Subject: One field rover with a spray boom

Hello,

We are a small group at an agricultural college. We need a field rover with a spray boom for robot contests and open days. It has to drive itself between rows of young maize, find weeds with a camera and wet them with plain water. We need one this year.

The rows stand 0.75 m apart on firm soil, with slopes up to 10 degrees. The rover may be 500 mm wide, 950 mm long and 1.1 m tall at most, and must turn on the spot at the headland. Two of us lift it out of a van, so 30 kg without water is the limit. On a farm track it should reach 3 m/s, on a low battery too. A charge should last half an hour. Our chargers are for 36 V, and we want 1 kW of drive motors installed.

It should carry at least a litre of water, and the spray must reach the stems on both sides of the lane. We supply the laser scanner: 60 x 60 x 86 mm, 12 V, two M3 holes 51 mm apart in its base. It must scan between 100 and 250 mm above the ground. Our computer board is 170 x 170 mm and also takes 12 V.

Bystanders must be able to stop the rover from behind, or from the side without bending down. It should then halt within 5 m from any speed. People hit a stop control with 200 N, and whatever sticks out gets knocked with 50 N. Expect dust and light showers. Please also make our mascot, a garden gnome at most 130 mm tall, to ride on top.

We understand that you have a general prototype workshop for metal, wood and plastics, with welding, machining, sheet work and printing, and outside suppliers for castings, mouldings, extrusions, springs, plating and circuit boards.

Kind regards

## Design

## What the maize lane asks for

A 0.75 m lane and a 500 mm limit leave little room beside the wheels. I plan for 25 kg plus 1.5 kg of water, or 65 N on each of four wheels.

- Slope: 26.5 kg x 9.81 x sin 10° = 45 N, or 0.9 N m a wheel on 165 mm wheels.
- Turning on the spot: the tyres scrub sideways. At a friction of 0.6 that takes up to 65 N x 0.6 x 0.0825 m = 3.2 N m a wheel. This sizes the motors.
- Abuse: 200 N on a stop button, and 50 N on the boom's tip or the scanner's guard.

## Choices that set the layout

| Question | Chosen | Set aside | Why it loses |
|---|---|---|---|
| Turning | four driven wheels, skid-steered | four steered wheels | each wheel would turn 32° and sweep 126 mm of width instead of 46, with four more drives |
| Frame | bolted slot profile | welded tube | brackets have to move during trials; a weldment needs new holes each time |
| Scanner | head down, ahead of the masts | upright on the deck | it would scan at about 433 mm, above the 250 mm limit |
| Spraying | one swung nozzle | a row of fixed nozzles | a bar across the lane would be 750 mm wide |

Four 20 mm profile posts form a narrow spine, 104 mm apart across the rover. The front two continue upward as masts. Battery and drives sit on a plywood floor, the computers on a shelf above it, and the water on the deck between the axles. Wheelbase is 260 mm and track 422 mm; a wheelbase shorter than the track keeps the scrubbing down, but this one proves too short against tipping.

## Wheels that are their own motors

Each wheel holds a 250 W, 36 V motor without gears, rated at 5 N m with a 12 N m peak. That covers the 3.2 N m of a skid turn. At 14 rpm/V, a pack down to 30 V still gives 420 rpm unloaded, or 3.6 m/s.

Stator, magnets and tyre are bought. I make the shell, cover and axle, so that the axle can carry a flat between two shoulders. A cap presses on the flat, and the shoulders set the track. With the rover's whole weight on one wheel, the axle sees 260 N x 65 mm = 16.9 N m at the flat. There the section modulus is 311 mm³, which gives 54 MPa in C45. That steel yields at 300 MPa or more, so even three times the stress at the shoulder's sharp corner holds. A 6003 and a 6001 bearing carry the wheel.

The mass centre is high for so short a wheelbase. By my estimate, 14 N m on one pair of wheels would lift the other pair. Starting and braking are therefore limited to 6 N m a wheel, and the peak is kept for turns. Blows can tip it too. Sideways, 50 N on masts 989 mm tall would bring 49 N m, and a 358 mm track would resist with only 44 N m. The track is therefore 422 mm, which leaves 4 mm of the 500 mm width and resists with 245 N x 0.211 m = 52 N m, and the mast tops stand at 809 mm, for 40 N m; the margin on a slope has to be worked out. Lengthwise the dry weight resists with only 32 N m (245 N x 0.13 m), against the same 40 N m and the 55 N m of 200 N on the rear button. The wheelbase must grow past 2 x 55 N m / 245 N = 0.45 m, further still for a 10° slope, and the frame and hood with it. Turns will scrub more, but the 3.2 N m above is already full grip.

## Stopping without a live battery

Two latching buttons in series hold one relay, and either drops it. That cuts the drives, pump, valve and servo, while the computers stay on. Relays that close without current then load the motor phases with resistors, and later short them. The brakes therefore also work with a blown fuse.

The rear button sits on a 3 mm aluminium plate across the rear posts. 200 N, 18 mm off centre on a 104 mm span, gives 4.6 N m. Beside the button hole, counting only the plate's 70 mm upper band, that is 64 MPa, where 5052-H32 yields at 160 MPa or more. The second button tops the masts at 809 mm.

## Reaching both rows from one nozzle

The nozzle swings 55° each way about an axis 432 mm above the ground, so at ground level the jet's middle reaches 0.432 m x tan 55° = 0.62 m to either side. A rover 496 mm wide can stray 127 mm before it touches a row, and the far one is then 0.50 m away; a 45° swing would reach only 0.43 m. Holder and hose weigh about 70 g. At 60 mm they need 0.04 N m; the servo is rated at 0.3 N m. A small pump presses air into a 1.5 litre bottle, so the pump itself stays dry.

The boom is a 12 x 1 mm tube. 50 N near its tip, 152 mm beyond the nose plate, gives 7.6 N m and 87 MPa. At the camera's stop screw it is 64 MPa, or about 190 MPa at the edge of the hole; 6061-T6 yields at 240 MPa. The camera slides on it and is set by hand.

## Making one of each

With one rover a year, nothing may need a mould or a die.

| Pieces | Material | Process | What it asks of the shape |
|---|---|---|---|
| Posts, rails, mast extensions | aluminium 6063-T6 | sawn profile, drilled or tapped | square ends, screws into the core |
| Boom, cross tube | aluminium 6061-T6 | sawn tube | constant section |
| Wheel shell, cover, stator carrier | aluminium 6061-T6 | turned; shell and cover also milled | seats that must run true cut in one chucking |
| Axle | steel C45 | turned, milled, ground | bearing seats open to the grinding wheel |
| Flux ring; jet and hose barbs | steel S235; brass C360 | turned; jet also milled | short, parted off tube or bar |
| Circuit boards | FR4 | made by a supplier | flat |
| Axle block, cap | aluminium 6061-T6 | milled; laser-cut and drilled | bed open from above |
| Heat plate, stop plate | aluminium 5052-H32 | laser-cut; heat plate bent once | constant thickness |
| Floor, shelf | plywood | laser-cut, drilled, varnished | flat |
| Hood panels; belly plate | acrylic; PC | laser-cut; milled | flat, taped or screwed |
| Brackets, clamps, scanner carrier, tank cup | PETG | printed | a flat face for the bed, layers along the main pull where possible |
| Mascot; its plate | PLA; acrylic | printed; laser-cut | free outline |

The scanner and the main computer board come from the customer. Battery, motor controllers, small computer, cameras, servo, pump, valve and switches are bought.

## Leads, hoses and rain

Motor leads leave through the hollow, standing axles and never twist. Most leads from outside hang in a drip loop in front of the shelf and climb to a split clamp. The nozzle's hose hangs in a deep loop, which gives the servo its slack. The tank cup drains over the deck's edge.

## Building it and getting back in

The lower frame comes first, with its posts and belly plate. The battery is strapped to the floor on the bench, while the underside is free. Once the floor is in, the wheels go on as finished units; electrics, shelf, hood, tank, scanner, boom and mast tops follow.

For service, the middle deck lifts off between masts and rear posts. First the tape over the tank is cut, the tank comes out, two cup screws are undone, and the tape is slit at the seams and side edges. The mascot's plate bridges the front seam and has to be peeled off too. That is a nuisance I accept.

## Check against the brief

| Target | Verdict |
|---|---|
| 500 x 950 x 1100 mm | met: 496 x about 820 x 809 mm; the longer frame must keep within 950 mm |
| 30 kg without water | met by estimate: about 25 kg, over my own 22 kg budget; to be weighed again with the brakes and the longer frame |
| Turn on the spot, 10° slope | met: 3.2 and 0.9 N m needed, 5 N m rated |
| 3 m/s on a low battery | met: 3.6 m/s unloaded at 30 V; even the slope's 0.9 N m draws only 1.4 A a motor, which costs 0.5 V, or 0.06 m/s |
| 36 V, 1 kW installed | met: 4 x 250 W; the controllers draw 16 A at most, so 576 W at once |
| Half an hour | to be tested: of 158 Wh, computers and spray gear take up to about 52, which leaves the drives 210 W on average |
| Drive itself, find weeds | to be tested: scanner, cameras and computers are aboard, the software is still to be proved |
| One litre | met: 1.5 litres |
| Spray to both rows | to be tested: the jet's middle is aimed up to 0.62 m to either side, against 0.375 m in mid-lane and 0.50 m to the far row when the rover touches the near one |
| Scan at 100 to 250 mm | met: 178 mm |
| Scanner and computer | met: M3 holes 51 mm apart, a 170 mm board on the shelf, both on 12 V |
| Stop from behind, or from the side without bending | met: one button on the rear at 275 mm, one on the masts at 809 mm, which alone is above the 0.6 m that IEC 60204-1 sets as the least for hand controls, so a third must go on top of the rear posts, at 650 mm, to be pressed downwards |
| Stop within 5 m | missed on a slope, where it rolls on at 0.7 m/s until the motors are shorted, and then creeps; to be tested on the flat: 5 m/s would take an estimated 3.5 to 4.2 m, and the limit of 3 m/s takes less |
| 200 N and 50 N | missed: either can tip the rover lengthwise; the metal sections worked above hold, the printed trusses, nose plate, scanner guard and upper button's housing are unproven and to be tested |
| Dust and showers | to be tested: the hood is open in front and round its foot, to dust as well, and the servo is unsealed; filter mats over the openings and a sealed servo must come first |
| Mascot | met: 114 mm tall |

Weak spots: there is no parking brake, so the rover creeps on a slope and has to be parked across it. Spring-applied brakes, closed by the stop circuit, must hold it with over 45 N x 0.0825 m = 3.7 N m in all; the torque for a downhill stop has to be worked out. The controllers limit the speed to 3 m/s: a 4.2 m stop on the flat means 3.0 m/s², of which a 10° descent leaves 1.3, so 5 m/s would take 9.6 m and 3 m/s takes 3.5 m. That holds only while the braking force lasts: the resistors alone let the rover roll on at 0.7 m/s, so the spring brakes have to finish the stop. The belly screws clear the ground by only 29 mm and the plate between them by 33 mm, of which a 10° crest midway along a 0.45 m wheelbase takes 20 mm; how far the belly must rise has to be worked out with the longer frame. The torque and speed limits are controller settings and have to be made before the first run.

## A rover that still tips and creeps

The model that follows doesn't yet have the longer wheelbase, the higher belly, the spring brakes, the third stop button, the filter mats or the sealed servo. All of them hold up its release.

design.py (build123d, millimetres) builds the pieces and their assembly, and ends with product, the parts list, where each made piece names the folder of its shop programs. Its other words: bodies: what moves as one, the first standing still; joins: how the copies of a body hold; joints: a tree, each at 0 in the pose drawn; after: joints that move first; holds_by: the pair that keeps a setting, or hand, or load; rolls: how it runs on the floor; cables: drawn only; order: each copy with the way it comes from, and how far; show: about six seconds of the product at work; comes_out: pulls right out; along: threaded on before the wire is fixed; carries: the load of its use; yearly: how many are made in a year; spec: the ratings, loads, sizes and flows of such a product; turn: leaves its place by turning; drives: what moves each axis; tools: tool points with their payload. Part 1 of 5:

FILE: design.py
"""Skid-steered field rover on four hub motors, with a lidar, a camera boom and a servo-aimed spray nozzle.

x points to the rover's left, y to its rear, z up; y = 0 is the front face of the masts.
"""
import math

from build123d import *


# ---------------------------------------------------------------- sizes
CLEAR = {2.2: 2.6, 2.9: 3.2, 3: 3.4, 4: 4.5, 5: 5.5}  # clearance holes
PITCH = {3: 0.5, 4: 0.7, 5: 0.8, 6: 1}
INSERT_L = {3: 4, 4: 6, 6: 8}  # heat-set inserts, in holes of d + 1
WASHER_T = 1
EDGE_BREAK = 0.3  # on the cut edges that a hand meets: the wheels' spokes and covers, and the posts' ends and counterbores

# Slot profile 20 x 20, slot 6, core for M5
BAR, BAR_CORNER, BAR_CORE, BAR_TAP = 20, 1.5, 4.2, 20
HALF = BAR / 2
SLOT = [(3.1, 0), (3.1, 1.8), (5.6, 1.8), (5.6, 3.3), (2.8, 6.1)]  # half width, depth
SLOT_NUT = [(2.9, 1), (2.9, 1.8), (5, 1.8), (5, 3.4), (3.4, 5)]
SLOT_DEPTH, HEAD_BORE = SLOT[-1][1], 9  # the frame's screws are sunk through the slot's lips and bear on the core

# Frame
POST_X, POST_Y, FRAME_Z, POST_TOP = 52, (10, 470), 35, 650
MAST_TOP = 720
CROSS_Y, CROSS_L = (POST_Y[0] + BAR, POST_Y[1] - BAR), 292
LOW_Z, LOW_TOP = FRAME_Z + HALF, FRAME_Z + BAR
LONG_X = (CROSS_L / 2 - BAR - HALF, CROSS_L / 2 - HALF)
LONG_L, SPINE_L, TOP_BAR_L = CROSS_Y[1] - CROSS_Y[0] - BAR, POST_Y[1] - POST_Y[0] - BAR, 2 * POST_X - BAR
SPINE_Z = (195, 357)
GUSSET_Z, GUSSET_TOP, GUSSET_FOOT, GUSSET_BOLT = 103, 117, 15, 30
SPLICE_L, SPLICE_LEGS, SPLICE_T, SPLICE_Z = 60, (25, 20), 3, 620
CONNECTOR_L, CONNECTOR_SCREWS = 80, (-30, -10, 10, 30)  # slot connectors across each mast's joint
SHIN_W, SHIN_T, SHIN_TOP = 44, 4, 160
BELLY_T, BELLY_BOLT_X = 2, 90

# Plywood floor and shelf
PLY, PILOT = 9, 2.1
FLOOR_TOP, SHELF_Z = LOW_TOP + PLY, SPINE_Z[0] + HALF
SHELF_TOP = SHELF_Z + PLY
PLY_X, FLOOR_X, FLOOR_TONGUE, FLOOR_WING = 143, 104, 40, (110, 310)
FLOOR_BOLTS = [(x, y) for x in (-25, 25) for y in CROSS_Y]
SHELF_Y, SHELF_SHIFT = (8, 444), 13  # pushed back that far it clears the posts and draws out sideways
SHELF_BOLTS = [(x, y) for x in (-POST_X, POST_X) for y in (40, 430)]
SHELF_WAY = (0, 150, 34)  # x, y and diameter of the cables' hole
SHELF_SCREWS = [(-130, 72), (-130, 48), (-114, 22)]

# Hood of clear panels
HOOD_X, HOOD_Y, HOOD_Z, PANEL, DECK_T = 150, (-45, 505), 47, 2, 3
DECK_Z = SPINE_Z[1] + HALF
DECK_TOP = DECK_Z + DECK_T
DECK_SEAMS, DECK_GAP, POST_GAP = (50, 425), 0.5, 0.4  # the seams lie under the tape
MOUTH_X, NOTCH_X, NOTCH_Y, AXLE_SLOT = 67, 64, 22, 28
TAB_Z, TAB_X = 288, 98
MAIN_SWITCH, SWITCH_HOLE = (-12, 465), 22.3  # for switches with an M22 neck
ISOLATOR, ISOLATOR_WAYS = (44, 40), [(8, -12), (8, 12)]  # the main switch's body: width, depth; its cable entries
ISOLATOR_SCREWS, ISOLATOR_TAP = [(-17.5, 0), (17.5, 0)], 9  # they take the knob's torque
STOP_Z, STOP_PLATE, REAR_WINDOW = 275, (70, 3), (40, (-98, 28))  # plate: height on the posts, thickness; window: half width, foot and top
STOP_X, START_AT, CHARGE_AT = 18, (-22, 10), (-22, -18)  # on that plate
RELEASE_X, RELEASE_Z, TOGGLE, TOGGLE_NECK, TOGGLE_LUG = 23, -83, (34, 36, 32), (12, 11), (3, 12)  # the brakes' release switches; neck: thread, length; lug: diameter, distance
STOP_SPACER, GASKET_W, GASKET_T, STOP_BODY, START_BODY = 17, 6, 4, 40, 45
TAPE, TAPE_DROP, TAPE_X = 0.3, 30, 108

# Hub wheels; along the wheel's axis z = 0 is the tyre's inner face
WHEEL_R, WHEEL_X, AXLE_Y, TYRE_W = 82.5, 188, (80, 340), 46
GROOVES, GROOVE_W, GROOVE_DEPTH = 48, 1.6, 1.8
RIM_D, LIP_D, CAP_BASE_D, CAP_D = 132, 137, 126, 107
COVER_T, LIP_Z, CAP_BASE_Z, CAP_Z = 4, 44, 47, 60
SPOKES, SPOKE_DEPTH, SPOKE_CORNER, DIMPLE_D = 5, 1.2, 2.1, 8
SPOKE = [(7, 0), (48, -14.5), (50, -5), (25, 0), (50, 5), (48, 14.5)]
RIM_SCREWS, RIM_SCREW_R, RIM_TAP, RIM_DRILL = 6, 62, 10, 13
PRESS, RING_PRESS, TYRE_STRETCH = 0.05, 0.1, 3  # on the diameter
SPIGOT_D, SPIGOT_Z, BOSS_D, BOSS_Z = 116.5, 6, 42, 12.5
RING_D, RING_BORE, RING_Z = 116, 110, (16, 38)
ROOM_D, ROOM_Z, RELIEF_D, RELIEF_Z = 110, 46, 24, 56
SHELL_DISH, COVER_DISH = ((38, 98), 55), ((48, 108), 3)  # ring pockets: diameters, z of the floor
BIG_BEARING, SMALL_BEARING = (17, 22.8, 35, 10), (12, 17.1, 28, 8)  # 6003 and 6001: bore, inner ring, outside, width
BIG_BEARING_Z = BOSS_Z - BIG_BEARING[3]
BIG_SEAT, SMALL_SEAT = ((bearing[0] - 0.01, bearing[2] - 0.02) for bearing in (BIG_BEARING, SMALL_BEARING))  # g6 on the standing axle, a push fit; N7 in the turning wheel
COVER_RELIEF_D, COVER_RELIEF_Z, COVER_BORE = 30, 1.5, 18
MAGNETS, MAGNET_BORE, TEETH, STATOR_D, STATOR_BORE, STACK_Z = 30, 105.2, 27, 104, 56, (17, 37)
YOKE_R, SHOE_R, TOOTH_W, COIL_END = 33, 48.5, 4.4, 4.5
AXLE_D, AXLE_FLAT, AXLE_END, AXLE_WAY = 16, 6, -85, 8
PHASE_D = 2.2  # 1.3 mm2 wire in PTFE
COLLAR_D, SEAT_D, SEAT_Z, NECK_D, LEAD_Z, LEAD_D = 21, 18, (21, 35), 15, 16.7, 7
AXLE_TIP = ROOM_Z + SMALL_BEARING[3]
NECK_END = ROOM_Z - 0.2  # short of the small bearing, so that closing the cover can't load the balls
CARRIER_FLANGE_D, CARRIER_TOP, CARRIER_RECESS = 60, 39, 46
HALL_R, HALL_SPAN, HALL_T, HALL_SENSOR_R, HALL_PLUG_R = (36, 55), 50, 1.2, 51.1, 42
HALL_SENSOR, HALL_STEP = (1.5, 4.1, 3), 3 * 360 / TEETH  # TO-92S; every third tooth is 120 electrical degrees on
HALL_ANGLES = (HALL_STEP, 0, -HALL_STEP)
HALL_Z = STACK_Z[0] - COIL_END
BLOCK, BLOCK_GAP, CAP_T, BLOCK_BOLT_Y = (2 * BAR, 44), 0.5, 10, 15
BLOCK_X = sum(LONG_X) / 2
BLOCK_H = WHEEL_R + AXLE_FLAT - BLOCK_GAP - LOW_TOP
BLOCK_BOLTS = [(x, y) for x in (-HALF, HALF) for y in (-BLOCK_BOLT_Y, BLOCK_BOLT_Y)]
BED_D, TONGUE, DOWEL_D, DOWEL_L, DOWEL_DEPTH = AXLE_D + 0.1, (6, 0.8), 5, 20, 8  # tongue: width, height
FLAT_Z = (BLOCK_X - WHEEL_X - BLOCK[0] / 2 - 0.1, BLOCK_X - WHEEL_X + BLOCK[0] / 2 + 0.1)  # the cap lies between the flat's two shoulders

# Electrics on the floor
HEAT_T, HEAT_FOOT, HEAT_H, HEAT_L, HEAT_Y, HEAT_BOLT_Y = 2, 37, 114, 170, 210, 76
DRIVER_Z, DRIVER_HOLES = 63, [(y, z) for y in (-56, 56) for z in (-41, 41)]
BATTERY, BATTERY_Y = (90, 135, 60), 250
STRAP_T, STRAP_W, STRAP_Y = 1.5, 20, (BATTERY_Y - 35, BATTERY_Y + 35)
CHARGE_LEAD = (-30, 46)  # x and z on the pack's rear end
CHOCK, CHOCK_HOLES = (60, 16, 18), [(-20, 10), (20, 10)]
CHOCK_Y = BATTERY[1] / 2 + 0.2
CONVERTER, CONVERTER_Y = (144, 38, 98), 79
CONVERTER_HOLES = [(x, y) for x in (-80, 80) for y in (-11, 11)]
CONTACTOR_Y, CONTACTOR_HOLES = 400, [(-27, 0), (27, 0)]
STUD_BLOCK_X, STUD_BLOCK_Y, STUD_BLOCK_HOLES = 62, 385, [(0, -27), (0, 27)]
CHOPPER, CHOPPER_Y, CHOPPER_HOLES = (86, 42, 32), 136, [(-49, 0), (49, 0)]
CHOPPER_WAYS = {"in": [(27, 13), (36, 13)], 1: [(36, -13), (36, -5)], -1: [(-37, -13), (-37, -5)]}  # plus and minus: from the contactor, to the left and the right mainboard
CUT_OUT, CUT_OUT_AT = (8, 4, 20), (4, 8)  # the thermal switch on the chopper's rear face
PRECHARGE_Y, PRECHARGE_HOLES = 436, [(-17, 0), (17, 0)]
BRAKE_X, BRAKE_BOARD = 79, (200, 48)
BRAKE_PORTS = {"phases": (55.5, -11), "release": (55.5, 11), "coils": (-21, 19), "driver": (19, -19)}  # the first two at both ends
BRAKE_HOLES = [(u * x, v * (BRAKE_BOARD[1] / 2 - 4.5)) for x in (32, BRAKE_BOARD[0] / 2 - 4.5) for u in (-1, 1) for v in (-1, 1)]
FLANGE_T = 4

# Electrics on the shelf
PCB, SPACER_H = 1.6, 6
BOARD_Z = SHELF_TOP + SPACER_H
PC_AT, PC_HOLES = (0, 330), [(78.7, -74.8), (-78.8, -52), (78.7, 80.1), (-78.8, 80.1)]  # mini-ITX holes C, F, H and J
PI_AT, PI_HOLES = (100, 150), [(x, y) for x in (-24.5, 24.5) for y in (-39, 19)]  # Raspberry Pi, 58 x 49
SPRAY_AT, SPRAY_X, SPRAY_Y = (22, 85), (-74, 42), (-30, 30)
SPRAY_HOLES = [(x - math.copysign(4.5, x), y - math.copysign(4.5, y)) for x in SPRAY_X for y in SPRAY_Y]
SPRAY_PORTS = {"supply": (-22, 21), "lidar": (-6, 21), "coils": (10, 21), "valve": (-18, -21), "pump": (2, -21), "servo": (22, -21), "computer": (37, 0),
               "rear stop": (-40, 21), "start": (-56, 21), "mast stop": (-38, -21), "watch": (-54, -24), "cut-out": (24, 21)}
PI_HEADER, PI_PLUG_Z = ((-27, -22), (-35, 15), 10), (4, 18)  # x, y and height of the pins; foot and top of their plug
IMU_AT, SPEAKER_AT = (-40, 195), (-92, 86)

# Two split clamps on the shelf grip the leads: those from outside, and those of the Raspberry Pi. Each way: place, diameter, count
ENTRY_WAYS = {"radio": (-31, 3, 1), "camera": (-24, 4, 1), "mast stop": (-16, 4, 1), "lidar data": (-8, 5, 1), "valve": (1, 2, 2), "lidar power": (9, 4, 1),
              "pump": (16.5, 2, 2), "depth camera": (24.5, 4.5, 1), "servo": (32, 1.4, 3)}
HEADER_WAYS = {"computer": (-18, 3, 1), "watch": (-12, 2.5, 1), "compass": (-4.5, 3.2, 1), "left serial": (3, 3, 1), "right serial": (9, 3, 1), "IMU": (16, 2.5, 1)}
ENTRY_L, HEADER_L, ENTRY, HEADER = 86, 56, Pos(0, 35, SHELF_TOP), Pos(58, 145, SHELF_TOP) * Rot(0, 0, 90)
GRIP_H, GRIP_T, GRIP_BAR, GRIP_FOOT, GRIP_SQUEEZE, GRIP_PILOT = 35, 12, 7, 10, 0.3, 2.4
DRIP_R, DRIP_TURN = 16, 75  # the drip loops in front of the shelf
TIES, TIE_LIFT = {"Rail tie": 9.8, "Plate tie": 8.6, "Signal tie": 6.6}, 3.5  # the bundles' diameters, and their distance from the tie's base
RAIL_TIE_Y, SIGNAL_TIE_Y, PLATE_TIE_Z, POST_CLIP_Z = (230, 320), (210, 340), STOP_Z - 47, 130

# Lidar, head down: SICK TiM, 60 x 60 x 86, two M3 holes 51 apart and 2.8 deep in its base
LIDAR, LIDAR_Y, LIDAR_TOP, LIDAR_BODY, LIDAR_H = 60, -78, 241, 45, 86
LIDAR_HOLES, LIDAR_TAP, LIDAR_STACK = [(-25.5, -6), (25.5, -6)], 2.8, 3.4  # the roof is that thick under the screws
LIDAR_PLUGS = [(-9, 19), (9, 19)]
LIDAR_BOLT_Z, LIDAR_PLATE_Z, LIDAR_SPACER, LIDAR_PLATE_T = (171, 239), (160, 250), 24, 6
ROOF_X, ROOF_Y, ROOF_T, PILLAR_X, PILLAR_Y = 37, -116, 4, 31, -47
GUARD_Z, GUARD_T, GUARD_FLOOR, GUARD_R, GUARD_FLANGE, GUARD_BOLTS = 145, 8, 2, (22, 31), 7, [(-26, 159), (26, 159)]
LIDAR_PANEL, LIDAR_BAND = ((-24, 14), (-44, -20)), (-34, -22)  # x and z of its sunk front panel; z of the black tape beside it
VISOR_Z, VISOR = 202, [(30.5, -96), (68, -66), (50, -30), (30.5, -30)]

# Boom bracket; BOOM has its origin on the tube's axis, at the masts
BOOM_Z, BOOM_RISE, BOOM_TIP, BOOM_ROOT = 448, 4.7, -293, 18
TUBE_D, TUBE_WALL, TUBE_BORE = 12, 1, 12.3
BOOM = Pos(0, 0, BOOM_Z) * Rot(-BOOM_RISE, 0, 0)
PLATE_T, BRACKET_BOLT_Z, EAR, EAR_X, TRUSS_X = 5, (395.5, 461.5), 21, 63, 40
TRUSS = [(-5, 472), (-20, 472, 3), (-81, 448, 15), (-143, 450, 6), (-147, 411, 8), (-14, 383, 3), (-5, 385), (-5, 406), (-20, 408, 3), (-72, 435, 2), (-19, 457, 1), (-17, 451), (-5, 451)]
TRUSS_WINDOWS = [[(-122, 438, 2), (-123, 416, 3), (-106, 414, 2), (-88, 438, 2)], [(-92, 410, 2), (-77, 429, 2), (-16, 398, 1.5)]]
NOSE_Y, NOSE_TAB_X, NOSE_TAB_Z, NOSE_FOOT = -136, 49, (-40, -16), -43
NOSE_EAR, COLLAR_R, COLLAR_L, SET_ANGLE = (34.3, -7), 12, 10, 40
SET_Y = NOSE_Y + PLATE_T + COLLAR_L / 2

# Standard servo, 40 x 20, holes 48.6 x 10, and the nozzle holder on its hub
SERVO_Z, SERVO_X, SERVO_W, SERVO_TAB = -29, (-30, 10), 20, 2.5
SERVO_HOLES = [(x, z) for x in (-34.3, 14.3) for z in (-5, 5)]
SERVO_LEAD = (SERVO_X[1] + 3, 23)  # where the wires leave their boot
HUB_D, HUB_END, HUB_SQUARE, HUB_KEY = 13, 21, 7, 3
HOLDER_T, LOBE_W, LOBES, SWING, SWING_NOW = 14, 14, [(-55, 22), (0, 28), (55, 22)], 55, 20  # lobes: angle from straight down, length
HOSE_D, SOCKET_D, SOCKET_DEPTH, PASSAGE_D, PASSAGE_FROM = 6, 7.6, 9, 3, 12
BARB_D, BARB_BORE, BARB_SHANK, BARB_L, BARB_NECK = 4.7, 2.5, 6, 14, (4, 3)  # for hose 6 x 4; neck: diameter, width
JET_D, JET_L, JET_BORE, JET_CHAMBER, JET_HOLE, JET_LIP = 6, 10, 2.5, 3, 1, 0.5  # M6; the chamber and the blind hole's point end that far from the face
JET_FLATS, JET_HEAD, JET_RELIEF, JET_ROOM, JET_BOSS = 8, 3, (4.6, 1.6), 6.2, 3.2  # relief: diameter, width; room for a socket round the head; the boss behind the lobe
JET_SLIT, JET_VEE, JET_Y, JET_TILT = 1, 60, -5.5, 18  # the slit's depth and angle; the fan leans forward, clear of the hose
SERVO = BOOM * Pos(0, NOSE_Y, SERVO_Z)
HUB = SERVO * Rot(0, SWING_NOW, 0)
HOLDER = HUB * Pos(0, -HUB_END, 0)

# Boom camera
CAMERA_Y, CAMERA_DROP, CAMERA_TILT = -267, 35, 26
CASE, CASE_LID, CASE_ROOM, CAMERA_BOARD, CAMERA_BOARD_Z, LENS_D = (44, 41, 22), 2.4, 33, 32, -2, 15
CASE_SCREWS = [(x, y) for x in (-19.2, 19.2) for y in (-15, 6)]
CAMERA_LEAD, CAMERA_SOCKET = (14, 2.5), ((3, 8), (3, 13))  # y and z of the lead in the right wall; x and y of its socket
SLEEVE_D, SLEEVE_COLLAR, LEAD_SLOT = 6, (8, 2), 8.6  # the seat of that lead's grommet, and the slot down to the lid
YOKE_T, YOKE_X, YOKE_TOP, YOKE_GAP, SLEEVE_L, SLEEVE_X = 15, 28, 20, 0.6, 25, 9
THUMB_Y, THUMB_L, THUMB_NUT_Z = 2.5, 20, 11
FRICTION_D, FRICTION_T, FRICTION_SUNK = 9, 2, 1  # rubber washers in recesses of the yoke's legs, squeezed by a fifth
BUSH_D, BUSH_L = 4, YOKE_X - CASE[0] / 2  # the pivot screws seat on these
TILT_STOP, SLIDE_RANGE = 15, (-60, 68)  # the stops' faces lie that far under the boom's axis; the slide ends at a screw under the boom
SLEEVE_SLOPE = ((-14, -9), (0, 8))  # the sleeve's slanted end, from its rear
SLEEVE_LIP = YOKE_T / 2 + SLEEVE_L + SLEEVE_SLOPE[0][0] * (SLEEVE_SLOPE[1][1] + TUBE_BORE / 2) / (SLEEVE_SLOPE[1][1] - SLEEVE_SLOPE[0][1])
SLIDE_STOP_Y, SLIDE_STOP_PILOT = CAMERA_Y + SLIDE_RANGE[1] + SLEEVE_LIP + 2.75, 2.2
TILT_LIMIT = math.degrees(math.asin((CAMERA_DROP - TILT_STOP) / math.hypot(CASE[1] / 2, CASE[2] / 2)) - math.atan2(CASE[2], CASE[1]))
YOKE = BOOM * Pos(0, CAMERA_Y, 0)
CAMERA = YOKE * Pos(0, 0, -CAMERA_DROP) * Rot(-CAMERA_TILT, 0, 0)

# Upper cross tube and its clamps
UPPER_Y, UPPER_Z, CLAMP_H, CLAMP_T, CLAMP_BOLT, SLIT = -12, 613, 50, 19, 18.5, 1.6
CROSS_W, CROSS_H, CROSS_FRONT, CROSS_BACK, CROSS_BORE_Y, CROSS_TILT = 30, 42, -31, 6, -17.5, 32
CROSS_BOLTS, CROSS_POCKET = [(x, z) for x in (-10, 10) for z in (-15.5, 15.5)], (7.3, 4)  # the nuts' pockets: flats, depth
CROSS = Pos(0, UPPER_Y, UPPER_Z) * Rot(CROSS_TILT, 0, 0)

# Depth camera on the top bar, two M3 holes 45 apart
HEAD_T, HEAD_BOLT_X, HEAD_TILT, HEAD_RISE, HEAD_HOLES = 5, 30, 20, 20, (-22.5, 22.5)
HEAD_X, HOUSING, HOUSING_Y, HOUSING_WALL = 38, (48, 48, 56), 16, 4  # the upper stop button's housing
HEAD = Pos(0, POST_Y[0], MAST_TOP)
HEAD_FACE = Pos(0, -HALF - HEAD_T, 0) * Rot(HEAD_TILT, 0, 0)
CLIP_WAY, MAST_CLIPS = 4, [(BAR + SPLICE_T, 640), (BAR, 540), (BAR, 428)]  # a cable's distance from its clip's base; y and z of the clips behind each mast

# Tank, pump and valve; their origin is the middle of the cup, on the deck
CUP_Y, CUP_D, CUP_BORE, CUP_H, CUP_FLOOR = 162, 140, 122, 122, 8
TANK_D, TANK_H, TANK_SHOULDER, TANK_NECK, TANK_CAP = 120, 154, 30, 28, (38, 19)
FITTING_D, FITTING_TOP, AIR_PORT_Z = 13, 44, 33
FITTING_THREAD, FITTING_FOOT, SEAL_T, SEAL_GAP = 10, 9, 1, 0.8  # M10 x 1 through the cap, on a flat seal
PUMP_AT, PUMP_D, PUMP_H, PUMP_SOCKET = (82, -28), 24, 74, 28
PUMP_BARB, DRAIN_TURN, DRAIN_Z = 9, 135, CUP_FLOOR + 1.5
PUMP_LEAD, PUMP_SLOT = (PUMP_D / 2 + 2, 5), 7  # x and z of the leads' root; the socket's slot for them
DIP_D, DIP_END, STRAINER = 6, 8 - TANK_H, (14, 22)
VALVE_AT, VALVE_HOLES = (-92, -27), [(-8.5, -19), (8.5, 19)]
CUP = Pos(0, CUP_Y, DECK_TOP)

# Trophy
PLATE = [(51, 55), (84, 0), (109, -22), (157, 3), (164, 36), (143, 82), (113, 110), (80, 114), (52, 100)]
PLATE_Z, GNOME_AT, GNOME_TURN = DECK_TOP + 2 * TAPE, (82, 88), 40


# ---------------------------------------------------------------- features
def block(x, y, z, mode=Mode.ADD):
    """A box between two values on each axis."""
    with Locations((sum(x) / 2, sum(y) / 2, sum(z) / 2)):
        Box(abs(x[1] - x[0]), abs(y[1] - y[0]), abs(z[1] - z[0]), mode=mode)


def rod(d, start, end, mode=Mode.ADD):
    """A cylinder from one point to another."""
    way = Vector(end) - Vector(start)
    with Locations(Plane(Vector(start), z_dir=way)):
        Cylinder(d / 2, way.length, align=(Align.CENTER, Align.CENTER, Align.MIN), mode=mode)


def hole(d, start, end):
    rod(d, start, end, Mode.SUBTRACT)


def both(size):
    return -size, size


def mirrored(half):
    """A whole outline from its right half."""
    return [*half, *((-c[0], *c[1:]) for c in reversed(half) if c[0])]


def outline(corners, plane=Plane.XY):
    """A sketch through corners (u, v) or (u, v, radius)."""
    points = [c[:2] for c in corners]
    if sum(a[0] * b[1] - a[1] * b[0] for a, b in zip(points, points[1:] + points[:1])) < 0:
        points.reverse()
    with BuildSketch(plane) as sketch:
        Polygon(*points, align=None)
        for u, v, radius in (c for c in corners if len(c) == 3):
            fillet(sketch.vertices().sort_by_distance((u, v, 0))[0], radius)
    return sketch.sketch


def slab(corners, axis, span, mode=Mode.ADD):
    """An outline extruded between two values along x (corners y, z), y (corners x, z) or z (corners x, y)."""
    plane = {"x": Plane.YZ.offset(min(span)), "y": Plane.XZ.offset(-max(span)), "z": Plane.XY.offset(min(span))}[axis]
    extrude(outline(corners, plane), amount=abs(span[1] - span[0]), dir=plane.z_dir, mode=mode)


def oblong(u, v, radius):
    """The corners of a rounded rectangle."""
    return [(u[0], v[0], radius), (u[1], v[0], radius), (u[1], v[1], radius), (u[0], v[1], radius)]


def turned(profile, mode=Mode.ADD):
    """A profile of (diameter, z) or (diameter, z, radius) revolved about z."""
    revolve(outline([(c[0] / 2, *c[1:]) for c in profile], Plane.XZ), Axis.Z, mode=mode)


def ring(d, bore, z0, z1):
    return [(bore, z0), (d, z0), (d, z1), (bore, z1)]


def hexagon(flats):
    return [(flats / math.sqrt(3) * math.cos(math.radians(a)), flats / math.sqrt(3) * math.sin(math.radians(a))) for a in range(0, 360, 60)]


def polar(radius, angle):
    return radius * math.cos(math.radians(angle)), radius * math.sin(math.radians(angle))


def shifted(points, by):
    return [(x + by[0], y + by[1]) for x, y in points]


# ---------------------------------------------------------------- standard parts
def make_cap_screw(d, length):
    """ISO 4762."""
    head, key = {3: (5.5, 2.5), 4: (7, 3), 5: (8.5, 4)}[d]
    with BuildPart() as screw:
        turned([(0, -length), (0.77 * d, -length), (d, 0.12 * d - length), (d, 0), (head, 0), (head, 0.9 * d), (0.9 * head, d), (0, d)])
        slab(hexagon(key), "z", (0.45 * d, d), Mode.SUBTRACT)
    return screw.part


def make_button_screw(d, length):
    """ISO 7380."""
    head, high, key = {3: (5.7, 1.65, 2), 5: (9.5, 2.75, 3)}[d]
    with BuildPart() as screw:
        turned([(0, -length), (0.77 * d, -length), (d, 0.12 * d - length), (d, 0), (head, 0), (head, 0.15 * high), (0.8 * head, 0.65 * high), (0.42 * head, high), (0, high)])
        slab(hexagon(key), "z", (0.3 * high, high), Mode.SUBTRACT)
    return screw.part


def make_sunk_screw(d, length):
    """ISO 10642."""
    with BuildPart() as screw:
        turned([(0, -length), (0.8 * d, -length), (d, 0.1 * d - length), (d, -0.62 * d), (2.24 * d, 0), (0, 0)])
        slab(hexagon({4: 2.5, 5: 3}[d]), "z", (-0.45 * d, 0), Mode.SUBTRACT)
    return screw.part


def make_tapping_screw(d, length):
    """Pan head, cross recess."""
    with BuildPart() as screw:
        turned([(0, -length), (0.2 * d, -length), (d, 0.8 * d - length), (d, 0), (1.9 * d, 0), (1.9 * d, 0.48 * d), (1.25 * d, 0.83 * d), (0, 0.83 * d)])
        block(both(0.45 * d), both(0.1 * d), (0.4 * d, d), Mode.SUBTRACT)
        block(both(0.1 * d), both(0.45 * d), (0.4 * d, d), Mode.SUBTRACT)
    return screw.part


def make_thumb_screw():
    with BuildPart() as screw:
        turned([(0, -THUMB_L), (3.2, -THUMB_L), (4, 0.4 - THUMB_L), (4, 0), (22, 0), (23, 0.5), (23, 3.5), (22, 4), (0, 4)])
        with PolarLocations(11.7, 36):
            Box(0.9, 0.9, 10, rotation=(0, 0, 45), mode=Mode.SUBTRACT)
    return screw.part


def make_ring(d, bore, z0, z1):
    """Washers, spacers, inserts and tubes."""
    with BuildPart() as piece:
        turned(ring(d, bore, z0, z1))
    return piece.part


def make_bearing_ring(d, bore, width):
    edge = 0.3
    with BuildPart() as piece:
        turned([(bore, edge), (bore + 2 * edge, 0), (d - 2 * edge, 0), (d, edge), (d, width - edge), (d - 2 * edge, width), (bore + 2 * edge, width), (bore, width - edge)])
    return piece.part


def make_nut(d, flats, high):
    with BuildPart() as nut:
        slab(hexagon(flats), "z", (0, high))
        hole(d, (0, 0, 0), (0, 0, high))
    return nut.part


def make_lock_nut():
    """ISO 10511 M3."""
    with BuildPart() as nut:
        slab(hexagon(5.5), "z", (0, 2.4))
        turned([(0, 2.4), (5.2, 2.4), (5.2, 3.6), (4.4, 4), (0, 4)])
        hole(3, (0, 0, 0), (0, 0, 4))
    return nut.part


def make_set_screw(d, length):
    """ISO 4026."""
    with BuildPart() as screw:
        turned([(0, -length), (0.76 * d, -length), (d, 0.12 * d - length), (d, 0), (0, 0)])
        slab(hexagon(d / 2), "z", (-0.4 * length, 0), Mode.SUBTRACT)
    return screw.part


def make_dowel():
    """ISO 2338."""
    with BuildPart() as dowel:
        turned([(0, 0), (DOWEL_D - 1, 0), (DOWEL_D, 0.5), (DOWEL_D, DOWEL_L - 0.5), (DOWEL_D - 1, DOWEL_L), (0, DOWEL_L)])
    return dowel.part


def make_slot_nut():
    """Slot 6, M5; z = 0 is the profile's face, y runs along the slot. Its sprung ball bears on the slot's floor, so it stays where it is put."""
    with BuildPart() as nut:
        slab(mirrored([(u, -depth) for u, depth in SLOT_NUT]), "y", (-5, 10))
        hole(5, (0, 0, 0), (0, 0, -SLOT_DEPTH))
        with Locations((0, 7, 1.5 - SLOT_DEPTH)):
            Sphere(1.5)
    return nut.part


def make_slot_connector():
    """Lies in the slots of two profiles in line; its set screws bear on their floors and jam it under the lips."""
    with BuildPart() as connector:
        slab(mirrored([(u, -depth) for u, depth in SLOT_NUT]), "y", both(CONNECTOR_L / 2))
        for y in CONNECTOR_SCREWS:
            hole(5, (0, y, 0), (0, y, -SLOT_DEPTH))
    return connector.part


# ---------------------------------------------------------------- frame
def profile_section():
    with BuildSketch() as section:
        RectangleRounded(BAR, BAR, BAR_CORNER)
        with PolarLocations(0, 4):
            Polygon(*mirrored([(u, depth - HALF) for u, depth in SLOT]), align=None, mode=Mode.SUBTRACT)
        Circle(BAR_CORE / 2, mode=Mode.SUBTRACT)
    return section.sketch


# Each cut of the profile: length, cross holes along y that are counterbored from -y, plain cross holes, tapped ends
BARS = {
    "post": (POST_TOP - FRAME_Z, [z - FRAME_Z for z in (LOW_Z, GUSSET_Z, *SPINE_Z)], [], []),
    "mast_extension": (MAST_TOP - POST_TOP, [MAST_TOP - POST_TOP - HALF], [], []),
    "cross_rail": (CROSS_L, [CROSS_L / 2 + side * x for side in (-1, 1) for x in LONG_X], [CROSS_L / 2 + x for x in both(POST_X)], []),
    "long_rail": (LONG_L, [], [y - CROSS_Y[0] - HALF for y in AXLE_Y], ["start", "end"]),
    "spine_rail": (SPINE_L, [], [], ["start", "end"]),
    "top_bar": (TOP_BAR_L, [], [], ["start", "end"]),
}


def profile_bar(length, sunk_holes, plain_holes, tapped):
    with BuildPart() as bar:
        extrude(profile_section(), amount=length)
        for z in sunk_holes + plain_holes:
            hole(CLEAR[5], (0, -HALF, z), (0, HALF, z))
        for z in sunk_holes:
            hole(HEAD_BORE, (0, -HALF, z), (0, SLOT_DEPTH - HALF, z))
        if "start" in tapped:
            hole(5, (0, 0, 0), (0, 0, BAR_TAP))
        if "end" in tapped:
            hole(5, (0, 0, length), (0, 0, length - BAR_TAP))
    return bar.part


def make_post():
    return profile_bar(*BARS["post"])


def make_mast_extension():
    return profile_bar(*BARS["mast_extension"])


def make_cross_rail():
    return profile_bar(*BARS["cross_rail"])


def make_long_rail():
    return profile_bar(*BARS["long_rail"])


def make_spine_rail():
    return profile_bar(*BARS["spine_rail"])


def make_top_bar():
    return profile_bar(*BARS["top_bar"])


def make_splice_strip():
    """An angle round the outer rear corner of a mast's joint."""
    (wide, deep), t = SPLICE_LEGS, SPLICE_T
    with BuildPart() as strip:
        slab([(0, 0), (wide, 0), (wide, t), (t, t), (t, deep), (0, deep)], "z", (0, SPLICE_L))
    return strip.part


def make_gusset():
    """Stands on the cross rail behind a post, whose screw takes the nut in its slot."""
    high, bolt, toe = GUSSET_TOP - LOW_TOP, GUSSET_Z - LOW_TOP, GUSSET_BOLT + 9
    with BuildPart() as gusset:
        slab([(-HALF, 0), (toe, 0), (toe, GUSSET_FOOT, 3), (16, GUSSET_FOOT, 8), (16, high, 12), (-HALF, high, 3)], "y", both(HALF))
        hole(CLEAR[5], (0, -HALF, bolt), (0, HALF, bolt))
        hole(CLEAR[5], (GUSSET_BOLT, 0, 0), (GUSSET_BOLT, 0, GUSSET_FOOT))
        block(both(4.2), both(2.8), (bolt - 5, high), Mode.SUBTRACT)
    return gusset.part


def sheet(corners, thick, holes=(), windows=()):
    """A flat piece on z = 0 with round holes (x, y, d) and other openings."""
    with BuildPart() as piece:
        slab(corners, "z", (0, thick))
        for x, y, d in holes:
            hole(d, (x, y, 0), (x, y, thick))
        for window in windows:
            slab(window, "z", (0, thick), Mode.SUBTRACT)
    return piece.part


HEAT_BOLTS = [(side * LONG_X[0], HEAT_Y + y) for side in (-1, 1) for y in both(HEAT_BOLT_Y)]
BELLY_BOLTS = [(x, y) for x in both(BELLY_BOLT_X) for y in CROSS_Y]
CUP_BOLTS = [(x, CUP_Y) for x in both(POST_X)]
GRIP_FEET = [(x, (GRIP_T + GRIP_FOOT) / 2) for x in both(15)]
FLOOR_FIXINGS = {
    "chocks": [(x, BATTERY_Y + side * (CHOCK_Y + y)) for side in both(1) for x, y in CHOCK_HOLES],
    "converter": shifted(CONVERTER_HOLES, (0, CONVERTER_Y)),
    "contactor": shifted(CONTACTOR_HOLES, (0, CONTACTOR_Y)),
    "blocks": [p for x in both(STUD_BLOCK_X) for p in shifted(STUD_BLOCK_HOLES, (x, STUD_BLOCK_Y))],
    "chopper": shifted(CHOPPER_HOLES, (0, CHOPPER_Y)),
    "precharge": shifted(PRECHARGE_HOLES, (0, PRECHARGE_Y)),
    "brakes": [(side * BRAKE_X - y, HEAT_Y + x) for side in both(1) for x, y in BRAKE_HOLES],
}
FLOOR_DRILLED = [*((x, y, CLEAR[5]) for x, y in FLOOR_BOLTS + HEAT_BOLTS), *((x, y, PILOT) for spots in FLOOR_FIXINGS.values() for x, y in spots)]
SHELF_DRILLED = [
    *((x, y, CLEAR[5]) for x, y in SHELF_BOLTS),
    *((x, y, PILOT) for x, y in shifted(PC_HOLES, PC_AT) + shifted(SPRAY_HOLES, SPRAY_AT) + SHELF_SCREWS),
    *((x, y, 1.6) for x, y in shifted(PI_HOLES, PI_AT)),
    *((*tuple((at * Pos(*foot)).position)[:2], PILOT) for at in (ENTRY, HEADER) for foot in GRIP_FEET),
]


def make_floor():
    front, rear = CROSS_Y[0] - HALF, CROSS_Y[1] + HALF
    near, far = front + BAR + 2, rear - BAR - 2
    half = [(FLOOR_TONGUE, front, 2), (FLOOR_TONGUE, near, 2), (FLOOR_X, near, 2), (FLOOR_X, FLOOR_WING[0], 2), (PLY_X, FLOOR_WING[0], 2),
            (PLY_X, FLOOR_WING[1], 2), (FLOOR_X, FLOOR_WING[1], 2), (FLOOR_X, far, 2), (FLOOR_TONGUE, far, 2), (FLOOR_TONGUE, rear, 2)]
    slots = [oblong((side * BATTERY[0] / 2, side * (BATTERY[0] / 2 + 7)), (y - STRAP_W / 2 - 2, y + STRAP_W / 2 + 2), 1) for side in both(1) for y in STRAP_Y]
    return sheet(mirrored(half), PLY, FLOOR_DRILLED, slots)


def make_shelf():
    inner, outer = POST_X - HALF - 0.5, POST_X + HALF + 0.5
    front = POST_Y[0] + HALF + 0.5
    half = [(inner, SHELF_Y[0]), (inner, front), (outer, front), (outer, SHELF_Y[0]), (PLY_X, SHELF_Y[0], 3), (PLY_X, SHELF_Y[1], 3)]
    return sheet(mirrored(half), PLY, [*SHELF_DRILLED, SHELF_WAY], [oblong(both(36), (PC_AT[1] - 55, PC_AT[1] + 55), 10)])  # a vent under the PC


def make_belly_plate():
    lip, front, rear = POST_X - HALF - 1, CROSS_Y[0] - HALF, CROSS_Y[1] + HALF
    return sheet(mirrored([(lip, 0, 2), (lip, front, 2), (CROSS_L / 2, front, 3), (CROSS_L / 2, rear, 3)]), BELLY_T, [(x, y, CLEAR[5]) for x, y in BELLY_BOLTS])


def make_shin_plate():
    """The clear plate on the foot of the left mast; its origin is the mast's middle on the ground."""
    corners = [(-HALF, FRAME_Z, 2), (8, FRAME_Z, 4), (18, 52, 12), (SHIN_W - HALF, 59, 3), (SHIN_W - HALF, SHIN_TOP, 4), (-HALF, SHIN_TOP, 2)]
    return sheet(corners, SHIN_T, [(0, z, CLEAR[5]) for z in (LOW_Z, GUSSET_Z)])


# ---------------------------------------------------------------- hood
def make_side_panel():
    """Flat: x is the rover's y, y its z. The slots drop over the axles."""
    r = AXLE_SLOT / 2
    slots = [c for y in AXLE_Y for c in ((y - r, HOOD_Z), (y - r, WHEEL_R + r, r - 1), (y + r, WHEEL_R + r, r - 1), (y + r, HOOD_Z))]
    return sheet([(HOOD_Y[0], HOOD_Z), *slots, (HOOD_Y[1], HOOD_Z), (HOOD_Y[1], DECK_Z), (HOOD_Y[0], DECK_Z)], PANEL)


def make_front_panel():
    return sheet([(MOUTH_X, HOOD_Z, 2), (HOOD_X - PANEL, HOOD_Z), (HOOD_X - PANEL, DECK_Z), (MOUTH_X, DECK_Z)], PANEL)


def make_rear_panel():
    return sheet(mirrored([(HOOD_X - PANEL, HOOD_Z), (HOOD_X - PANEL, DECK_Z)]), PANEL, windows=[oblong(both(REAR_WINDOW[0]), [STOP_Z + z for z in REAR_WINDOW[1]], 12)])


def make_stop_plate():
    """Takes a blow on the stop button into the rear posts. It lies close behind the rear panel, so that the whole mushroom stands outside, latched too."""
    holes = [*((x, 0, CLEAR[5]) for x in both(POST_X)), (STOP_X, 0, SWITCH_HOLE), (*START_AT, SWITCH_HOLE), (*CHARGE_AT, 8.3)]
    holes += [spot for x in both(RELEASE_X) for spot in ((x, RELEASE_Z, TOGGLE_NECK[0] + 0.3), (x, RELEASE_Z + TOGGLE_LUG[1], TOGGLE_LUG[0] + 0.3))]
    wide, high, tongue, foot = POST_X + HALF, STOP_PLATE[0] / 2, REAR_WINDOW[0] + GASKET_W + 1, REAR_WINDOW[1][0] - GASKET_W - 1
    return sheet(mirrored([(tongue, foot, 8), (tongue, -high, 4), (wide, -high, 4), (wide, high, 4)]), STOP_PLATE[1], holes)


def make_stop_spacer():
    with BuildPart() as spacer:
        slab(oblong(both(HALF), both(STOP_PLATE[0] / 2), 4), "z", (0, STOP_SPACER))
        hole(CLEAR[5], (0, 0, 0), (0, 0, STOP_SPACER))
    return spacer.part


def make_window_gasket():
    """Foam strip on the stop plate, round the rear panel's window; drawn free."""
    x, (foot, top) = REAR_WINDOW
    return sheet(oblong(both(x + GASKET_W), (foot - GASKET_W, top + GASKET_W), 12 + GASKET_W), GASKET_T, windows=[oblong(both(x), (foot, top), 12)])


def make_socket_cap():
    with BuildPart() as cap:
        turned([(9.7, 0), (13, 0), (13, 6), (15, 7), (15, 9), (0, 9), (0, 2), (9.7, 2)])
    return cap.part


def make_charge_socket():
    with BuildPart() as socket:
        turned([(0, -13), (6.5, -13), (6.5, -8), (8, -8), (8, 0), (10, 0), (10, 2), (5.6, 2), (5.6, -7), (2, -7), (2, 0), (0, 0)])
    return socket.part


def make_deck_grommet():
    """Its membrane closes round the wires."""
    with BuildPart() as grommet:
        turned([(6.4, -1), (11, -1), (11, 0), (COMPASS_WAY[2], 0), (COMPASS_WAY[2], DECK_T), (11, DECK_T), (11, DECK_T + 1), (3.2, DECK_T + 1), (3.2, DECK_T + 0.4), (6.4, DECK_T + 0.4)])
    return grommet.part


COMPASS_WAY = (POST_X + 28, POST_Y[1], 9)  # the compass's wires pass the deck here


def make_deck():
    """The lid over the computers; it lifts straight off with the cup, between masts and rear posts."""
    front, rear = DECK_SEAMS[0] + DECK_GAP, DECK_SEAMS[1] - DECK_GAP
    return sheet(mirrored([(HOOD_X, front), (HOOD_X, rear)]), DECK_T, [(x, y, CLEAR[5]) for x, y in CUP_BOLTS])


def make_front_deck():
    return sheet(mirrored([(NOTCH_X, NOTCH_Y, 1.5), (NOTCH_X, HOOD_Y[0]), (HOOD_X, HOOD_Y[0]), (HOOD_X, DECK_SEAMS[0])]), DECK_T)


def post_opening(x, y):
    return oblong((x - HALF - POST_GAP, x + HALF + POST_GAP), (y - HALF - POST_GAP, y + HALF + POST_GAP), BAR_CORNER)


def make_rear_deck():
    """Stays on the rear posts, with the main switch and the compass's wires."""
    holes = [(*MAIN_SWITCH, SWITCH_HOLE), *((x, y, CLEAR[3]) for x, y in shifted(ISOLATOR_SCREWS, MAIN_SWITCH)), COMPASS_WAY]
    return sheet(mirrored([(HOOD_X, DECK_SEAMS[1]), (HOOD_X, HOOD_Y[1])]), DECK_T, holes, [post_opening(x, POST_Y[1]) for x in both(POST_X)])


def make_post_seal():
    """Sealant in the gap round a rear post, and in its slots."""
    with BuildPart() as seal:
        slab(post_opening(0, 0), "z", (0, DECK_T))
        extrude(Face(profile_section().face().outer_wire()), amount=DECK_T, dir=(0, 0, 1), mode=Mode.SUBTRACT)
    return seal.part


def make_hood_tab():
    """Glued to a front panel; its tip keeps the hood centred on the mast. The origin is the middle of its pad."""
    reach, wide = POST_Y[0] - HOOD_Y[0] - PANEL - 4, (TAB_X - MOUTH_X) / 2
    tip = (TAB_X + MOUTH_X) / 2 - POST_X - HALF - 0.3
    with BuildPart() as tab:
        slab([(-wide, 0), (wide, 0), (wide, reach - 8, 2), (-wide + 6, reach), (-tip, reach, 1), (-tip, reach - 8, 1), (-wide, reach - 12)], "z", both(1.5))
        block(both(wide), (0, 2), both(5))
    return tab.part


def make_deck_tape():
    """The strips along the hood's upper edges and across the deck, which overlap; drawn as one frame"""
    with BuildPart() as tape:
        block(both(HOOD_X + TAPE), (HOOD_Y[0] - TAPE, HOOD_Y[1] + TAPE), (-TAPE_DROP, TAPE))
        block(both(HOOD_X), HOOD_Y, (-TAPE_DROP, 0), Mode.SUBTRACT)
        for span in ((NOTCH_Y + 46, 403), (448, 484)):
            block(both(TAPE_X), span, both(1), Mode.SUBTRACT)
        block(both(NOTCH_X), (HOOD_Y[0] - 1, NOTCH_Y), (-TAPE_DROP, 1), Mode.SUBTRACT)
        block(both(MOUTH_X), (HOOD_Y[0] - 1, HOOD_Y[0]), (-TAPE_DROP, 0), Mode.SUBTRACT)
    return tape.part


def make_corner_tape(across, along):
    """Folded round an upright corner at the origin; the hood lies toward -x and +y."""
    with BuildPart() as tape:
        slab([(-across, 0), (-across, -TAPE), (TAPE, -TAPE), (TAPE, along), (0, along), (0, 0)], "z", both((DECK_TOP - TAPE_DROP - HOOD_Z) / 2))
    return tape.part

def make_trophy_tape():
    """Silver, over the front left corner of the deck, under the trophy's plate; the origin is that corner."""
    with BuildPart() as tape:
        slab([(TAPE, -TAPE), (TAPE, 157), (-45, 157), (-70, 40), (-70, 15), (-30, -TAPE)], "z", (0, TAPE))
        slab([(-TAPE, TAPE), (-TAPE, -48), (24, -48), (60, -16), (157, -4), (157, TAPE)], "x", (0, TAPE))
        slab([(TAPE, TAPE), (TAPE, -20), (-14, -14), (-30, 0), (-30, TAPE)], "y", (-TAPE, 0))
    return tape.part


def make_post_tape(length, bulge=0):
    """Wound round a post, and round what lies against its -x side."""
    with BuildPart() as tape:
        slab(oblong((-HALF - bulge - TAPE, HALF + TAPE), both(HALF + TAPE), BAR_CORNER + TAPE), "z", (0, length))
        slab(oblong((-HALF - bulge, HALF), both(HALF), BAR_CORNER), "z", (0, length), Mode.SUBTRACT)
    return tape.part


def make_mast_tape():
    """Stuck round the right mast's outer corner, between the boom bracket and the tube clamp."""
    with BuildPart() as tape:
        slab([(-HALF - TAPE, 0), (8, 0), (7, 45), (-2, 85), (-3, 110), (-HALF - TAPE, 110)], "y", (-HALF - TAPE, -HALF))
        block((-HALF - TAPE, -HALF), (-HALF, HALF), (0, 80))
    return tape.part


def make_switch(body, knob):
    """A 22 mm panel switch; z = 0 is the panel's face, knob its profile above."""
    with BuildPart() as switch:
        turned([(0, -body), (21, -body), (21, -12), (22, -12), (22, 0), *knob])
        block(both(7), both(0.5), (-body - 5, -body))
    return switch.part


def make_stop_button():
    return make_switch(STOP_BODY, [(29, 0), (29, 10), (18, 10), (18, 16), (40, 16), (40, 23, 4), (0, 28)])


def make_start_button():
    return make_switch(START_BODY, [(29, 0), (29, 10, 1), (22, 10), (22, 9), (0, 9)])


def make_main_switch():
    """Battery isolator with covered M5 terminals; its neck comes up through the deck, whose underside is z = 0, and two screws keep it from turning."""
    wide, deep = ISOLATOR
    with BuildPart() as switch:
        slab(oblong(both(wide / 2), both(wide / 2), 5), "z", (-deep, 0))
        turned([(0, 0), (22, 0), (22, 9), (20, 9), (20, 13, 1), (0, 13)])
        block(both(9), both(2), (13, 17))
        for x, y in ISOLATOR_WAYS:
            hole(6, (x, y, -deep), (x, y, 1 - deep))
        for x, y in ISOLATOR_SCREWS:
            hole(3, (x, y, 0), (x, y, -ISOLATOR_TAP))
    return switch.part


def make_release_switch():
    """Four-pole toggle; z = 0 lies behind the panel, and the lug of its locking ring keeps it from turning."""
    (wide, high, deep), (neck, long), (lug, away) = TOGGLE, TOGGLE_NECK, TOGGLE_LUG
    with BuildPart() as switch:
        slab(oblong(both(wide / 2), both(high / 2), 2), "z", (-deep, 0))
        turned([(0, 0), (neck, 0), (neck, long), (4, long), (6, long + 16, 2), (0, long + 16)])
        rod(lug, (0, away, 0), (0, away, STOP_PLATE[1] - 0.5))
    return switch.part


def make_toggle_boot():
    """A nut with a rubber sleeve over the lever."""
    neck, room = TOGGLE_NECK[0], TOGGLE_NECK[1] - STOP_PLATE[1] + 0.5
    with BuildPart() as boot:
        slab(hexagon(17), "z", (0, 5))
        turned([(0, 5), (neck + 3, 5), (neck + 3, room + 1), (8.5, room + 6), (8.5, room + 17, 3), (0, room + 17)])
        turned([(0, 0), (neck, 0), (neck, room), (6.2, room + 4), (6.2, room + 16), (0, room + 16)], Mode.SUBTRACT)
    return boot.part


# ---------------------------------------------------------------- hub wheels
def make_tyre():
    """Solid rubber, with zigzag cross grooves, three rows of short sipes and further grooves on the shoulders. The bore is drawn free, and is stretched onto the rim."""
    bore, recess = (RIM_D - TYRE_STRETCH) / 2, LIP_D / 2 + 0.3
    r, mid, g, between = WHEEL_R, TYRE_W / 2, GROOVE_W / 2, math.pi * WHEEL_R / GROOVES
    deep, zigzag = (r - 8, r + 1), [(-1.5, -1), (-1.5, 13), (1.5, 33), (1.5, TYRE_W + 1)]
    with BuildPart() as grooves:
        slab([*((t - g, z) for t, z in zigzag), *((t + g, z) for t, z in reversed(zigzag))], "x", deep)
        for t, z in ((-1.5, 13), (0, mid), (1.5, 33)):
            block(deep, (t - 3.2, t + 3.2), (z - g, z + g))
        for t, span in ((between - 1.5, (-1, 9)), (between + 1.5, (TYRE_W - 9, TYRE_W + 1))):
            block(deep, (t - g, t + g), span)
        slab([(r - 9, -2), (r - 8.5, -2), (r - 1.2 - GROOVE_DEPTH, 11), (r - 1.2 - GROOVE_DEPTH, TYRE_W - 11), (r - 8.5, TYRE_W + 2), (r - 9, TYRE_W + 2)], "y", both(10), Mode.SUBTRACT)
    with BuildPart() as tyre:
        with BuildSketch(Plane.XZ):
            with BuildLine():
                Polyline((r - 10, TYRE_W), (recess, TYRE_W), (recess, LIP_Z), (bore, LIP_Z), (bore, COVER_T), (recess, COVER_T), (recess, 0), (r - 10, 0))
                RadiusArc((r - 10, 0), (r - 2, 7), -9)
                ThreePointArc((r - 2, 7), (r, mid), (r - 2, TYRE_W - 7))
                RadiusArc((r - 2, TYRE_W - 7), (r - 10, TYRE_W), -9)
            make_face()
        revolve(axis=Axis.Z)
        with PolarLocations(0, GROOVES, 1.2):
            add(grooves.part, mode=Mode.SUBTRACT)
    return tyre.part


LEAD_IN = 0.5
SHELL_OUTSIDE = [(RIM_D - 2, COVER_T), (RIM_D, COVER_T + 1), (RIM_D, LIP_Z), (LIP_D, LIP_Z), (LIP_D, CAP_BASE_Z - 1)]
SHELL_CAP = [(CAP_D - 3, CAP_Z), (CAP_D, CAP_Z - 1), (CAP_BASE_D, CAP_BASE_Z), (LIP_D - 2, CAP_BASE_Z), (LIP_D, CAP_BASE_Z - 1)]
SHELL_INSIDE = [(SPIGOT_D + 2 * LEAD_IN, COVER_T), (SPIGOT_D, COVER_T + LEAD_IN), (SPIGOT_D, RING_Z[0] - 1), (RING_D, RING_Z[0]), (RING_D, RING_Z[1]), (ROOM_D, RING_Z[1]), (ROOM_D, ROOM_Z),
                (SMALL_SEAT[1] + 2 * LEAD_IN, ROOM_Z), (SMALL_SEAT[1], ROOM_Z + LEAD_IN), (SMALL_SEAT[1], AXLE_TIP), (RELIEF_D, AXLE_TIP), (RELIEF_D, RELIEF_Z)]
RIM_HOLES = [polar(RIM_SCREW_R, 360 * k / RIM_SCREWS) for k in range(RIM_SCREWS)]


def spoke_pocket():
    return outline([(x, y, SPOKE_CORNER if x > 30 or x < 10 else 0.5) for x, y in SPOKE])


def make_wheel_shell():
    with BuildPart() as pocket:
        extrude(spoke_pocket(), amount=SPOKE_DEPTH)
    with BuildPart() as shell:
        turned([*SHELL_OUTSIDE[:-1], *reversed(SHELL_CAP), (0, CAP_Z), (0, RELIEF_Z), *reversed(SHELL_INSIDE)])
        with Locations((0, 0, CAP_Z - SPOKE_DEPTH)), PolarLocations(0, SPOKES):
            add(pocket.part, mode=Mode.SUBTRACT)
        turned(ring(*reversed(SHELL_DISH[0]), ROOM_Z, SHELL_DISH[1]), Mode.SUBTRACT)
        hole(DIMPLE_D, (0, 0, CAP_Z - SPOKE_DEPTH), (0, 0, CAP_Z))
        cap = shell.faces().filter_by(Plane.XY).sort_by(Axis.Z)[-1]
        chamfer([edge for rim in cap.inner_wires() for edge in rim.edges()], EDGE_BREAK)
        for x, y in RIM_HOLES:
            hole(4, (x, y, COVER_T), (x, y, COVER_T + RIM_TAP))
            hole(4 - PITCH[4], (x, y, COVER_T), (x, y, COVER_T + RIM_DRILL))
    return shell.part


COVER_OUTSIDE = [(BOSS_D - 2, BOSS_Z), (BOSS_D, BOSS_Z - 1), (BOSS_D, SPIGOT_Z), (SPIGOT_D - 0.05 - 2 * LEAD_IN, SPIGOT_Z), (SPIGOT_D - 0.05, SPIGOT_Z - LEAD_IN), (SPIGOT_D - 0.05, COVER_T), (LIP_D, COVER_T)]
COVER_EDGE = [(LIP_D, EDGE_BREAK), (LIP_D - 2 * EDGE_BREAK, 0)]
COVER_INSIDE = [(BIG_SEAT[1] + 2 * LEAD_IN, BOSS_Z), (BIG_SEAT[1], BOSS_Z - LEAD_IN), (BIG_SEAT[1], BIG_BEARING_Z), (COVER_RELIEF_D, BIG_BEARING_Z), (COVER_RELIEF_D, COVER_RELIEF_Z), (COVER_BORE, COVER_RELIEF_Z), (COVER_BORE, 0)]
SINK = {4: 9, 5: 11.2}


def make_wheel_cover():
    with BuildPart() as cover:
        turned([*COVER_OUTSIDE, *COVER_EDGE, *reversed(COVER_INSIDE)])
        turned(ring(*reversed(COVER_DISH[0]), COVER_DISH[1], SPIGOT_Z), Mode.SUBTRACT)
        with Locations(Plane.XY.reverse()), PolarLocations(RIM_SCREW_R, RIM_SCREWS):
            CounterSinkHole(CLEAR[4] / 2, SINK[4] / 2, COVER_T, 90)
    return cover.part


RING_OUTSIDE = [(RING_D + RING_PRESS - 2 * LEAD_IN, RING_Z[1]), (RING_D + RING_PRESS, RING_Z[1] - LEAD_IN), (RING_D + RING_PRESS, RING_Z[0])]


def make_flux_ring():
    with BuildPart() as flux_ring:
        turned([*RING_OUTSIDE, (RING_BORE, RING_Z[0]), (RING_BORE, RING_Z[1])])
    return flux_ring.part


def make_magnet_set():
    """Thirty loose arc magnets of alternating poles, drawn as one ring with their bed of glue"""
    with BuildPart() as magnets:
        turned(ring(RING_BORE - 0.1, MAGNET_BORE, *RING_Z))
        with Locations((0, 0, sum(RING_Z) / 2)), PolarLocations(MAGNET_BORE / 2, MAGNETS):
            Box(4, 0.8, RING_Z[1] - RING_Z[0], mode=Mode.SUBTRACT)
    return magnets.part


def make_stator_core():
    with BuildPart() as core:
        with BuildSketch(Plane.XY.offset(STACK_Z[0])):
            Circle(STATOR_D / 2)
            Circle(SHOE_R, mode=Mode.SUBTRACT)
            with PolarLocations(SHOE_R + 2, TEETH, 180 / TEETH):
                Rectangle(6, 2, mode=Mode.SUBTRACT)
            Circle(YOKE_R)
            with PolarLocations((YOKE_R + SHOE_R) / 2, TEETH):
                Rectangle(SHOE_R - YOKE_R + 2, TOOTH_W)
            Circle(STATOR_BORE / 2, mode=Mode.SUBTRACT)
        extrude(amount=STACK_Z[1] - STACK_Z[0])
        turned([(0, STACK_Z[1] - 0.5), (STATOR_BORE, STACK_Z[1] - 0.5), (STATOR_BORE + 1, STACK_Z[1]), (0, STACK_Z[1])], Mode.SUBTRACT)
        with Locations(*(Rot(0, 0, angle) * Pos(HALL_SENSOR_R - HALL_SENSOR[0] / 2 - 0.03, 0, STACK_Z[0]) for angle in HALL_ANGLES)):  # notches for the Hall sensors
            Box(3, HALL_SENSOR[1] + 0.1, HALL_SENSOR[2], align=(Align.MIN, Align.CENTER, Align.MIN), mode=Mode.SUBTRACT)
    return core.part


def make_winding():
    """A coil on each tooth, and the ring of links between them."""
    inner, outer, ends = YOKE_R + 0.2, SHOE_R - 0.8, (HALL_Z, STACK_Z[1] + COIL_END)
    with BuildPart() as coil:
        slab([(inner, -3.6), (outer, -5.2), (outer, 5.2), (inner, 3.6)], "z", ends)
        fillet([e for e in coil.edges() if e.length > 12 and abs(e.center().Z - sum(ends) / 2) > 10], 2.2)
        block((inner, outer), both(TOOTH_W / 2), STACK_Z, Mode.SUBTRACT)
    with BuildPart() as winding:
        turned(ring(2 * inner + 2, 2 * inner - 5, HALL_Z + 2.5, STACK_Z[0] - 0.3))
        with PolarLocations(0, TEETH):
            add(coil.part)
    return winding.part


AXLE_SHANK = [(AXLE_D - 2, AXLE_END), (AXLE_D, AXLE_END + 1), (AXLE_D, 0), (BIG_SEAT[0], 1), (BIG_SEAT[0], BOSS_Z), (COLLAR_D, BOSS_Z), (COLLAR_D, SEAT_Z[0])]
AXLE_NOSE = [(SMALL_SEAT[0] - 2 * LEAD_IN, AXLE_TIP), (SMALL_SEAT[0], AXLE_TIP - LEAD_IN), (SMALL_SEAT[0], NECK_END), (NECK_D, NECK_END), (NECK_D, SEAT_Z[1]),
             (SEAT_D + PRESS - 2 * LEAD_IN, SEAT_Z[1]), (SEAT_D + PRESS, SEAT_Z[1] - LEAD_IN), (SEAT_D + PRESS, SEAT_Z[0]), (COLLAR_D, SEAT_Z[0])]
WAY_END = LEAD_Z + LEAD_D / 2
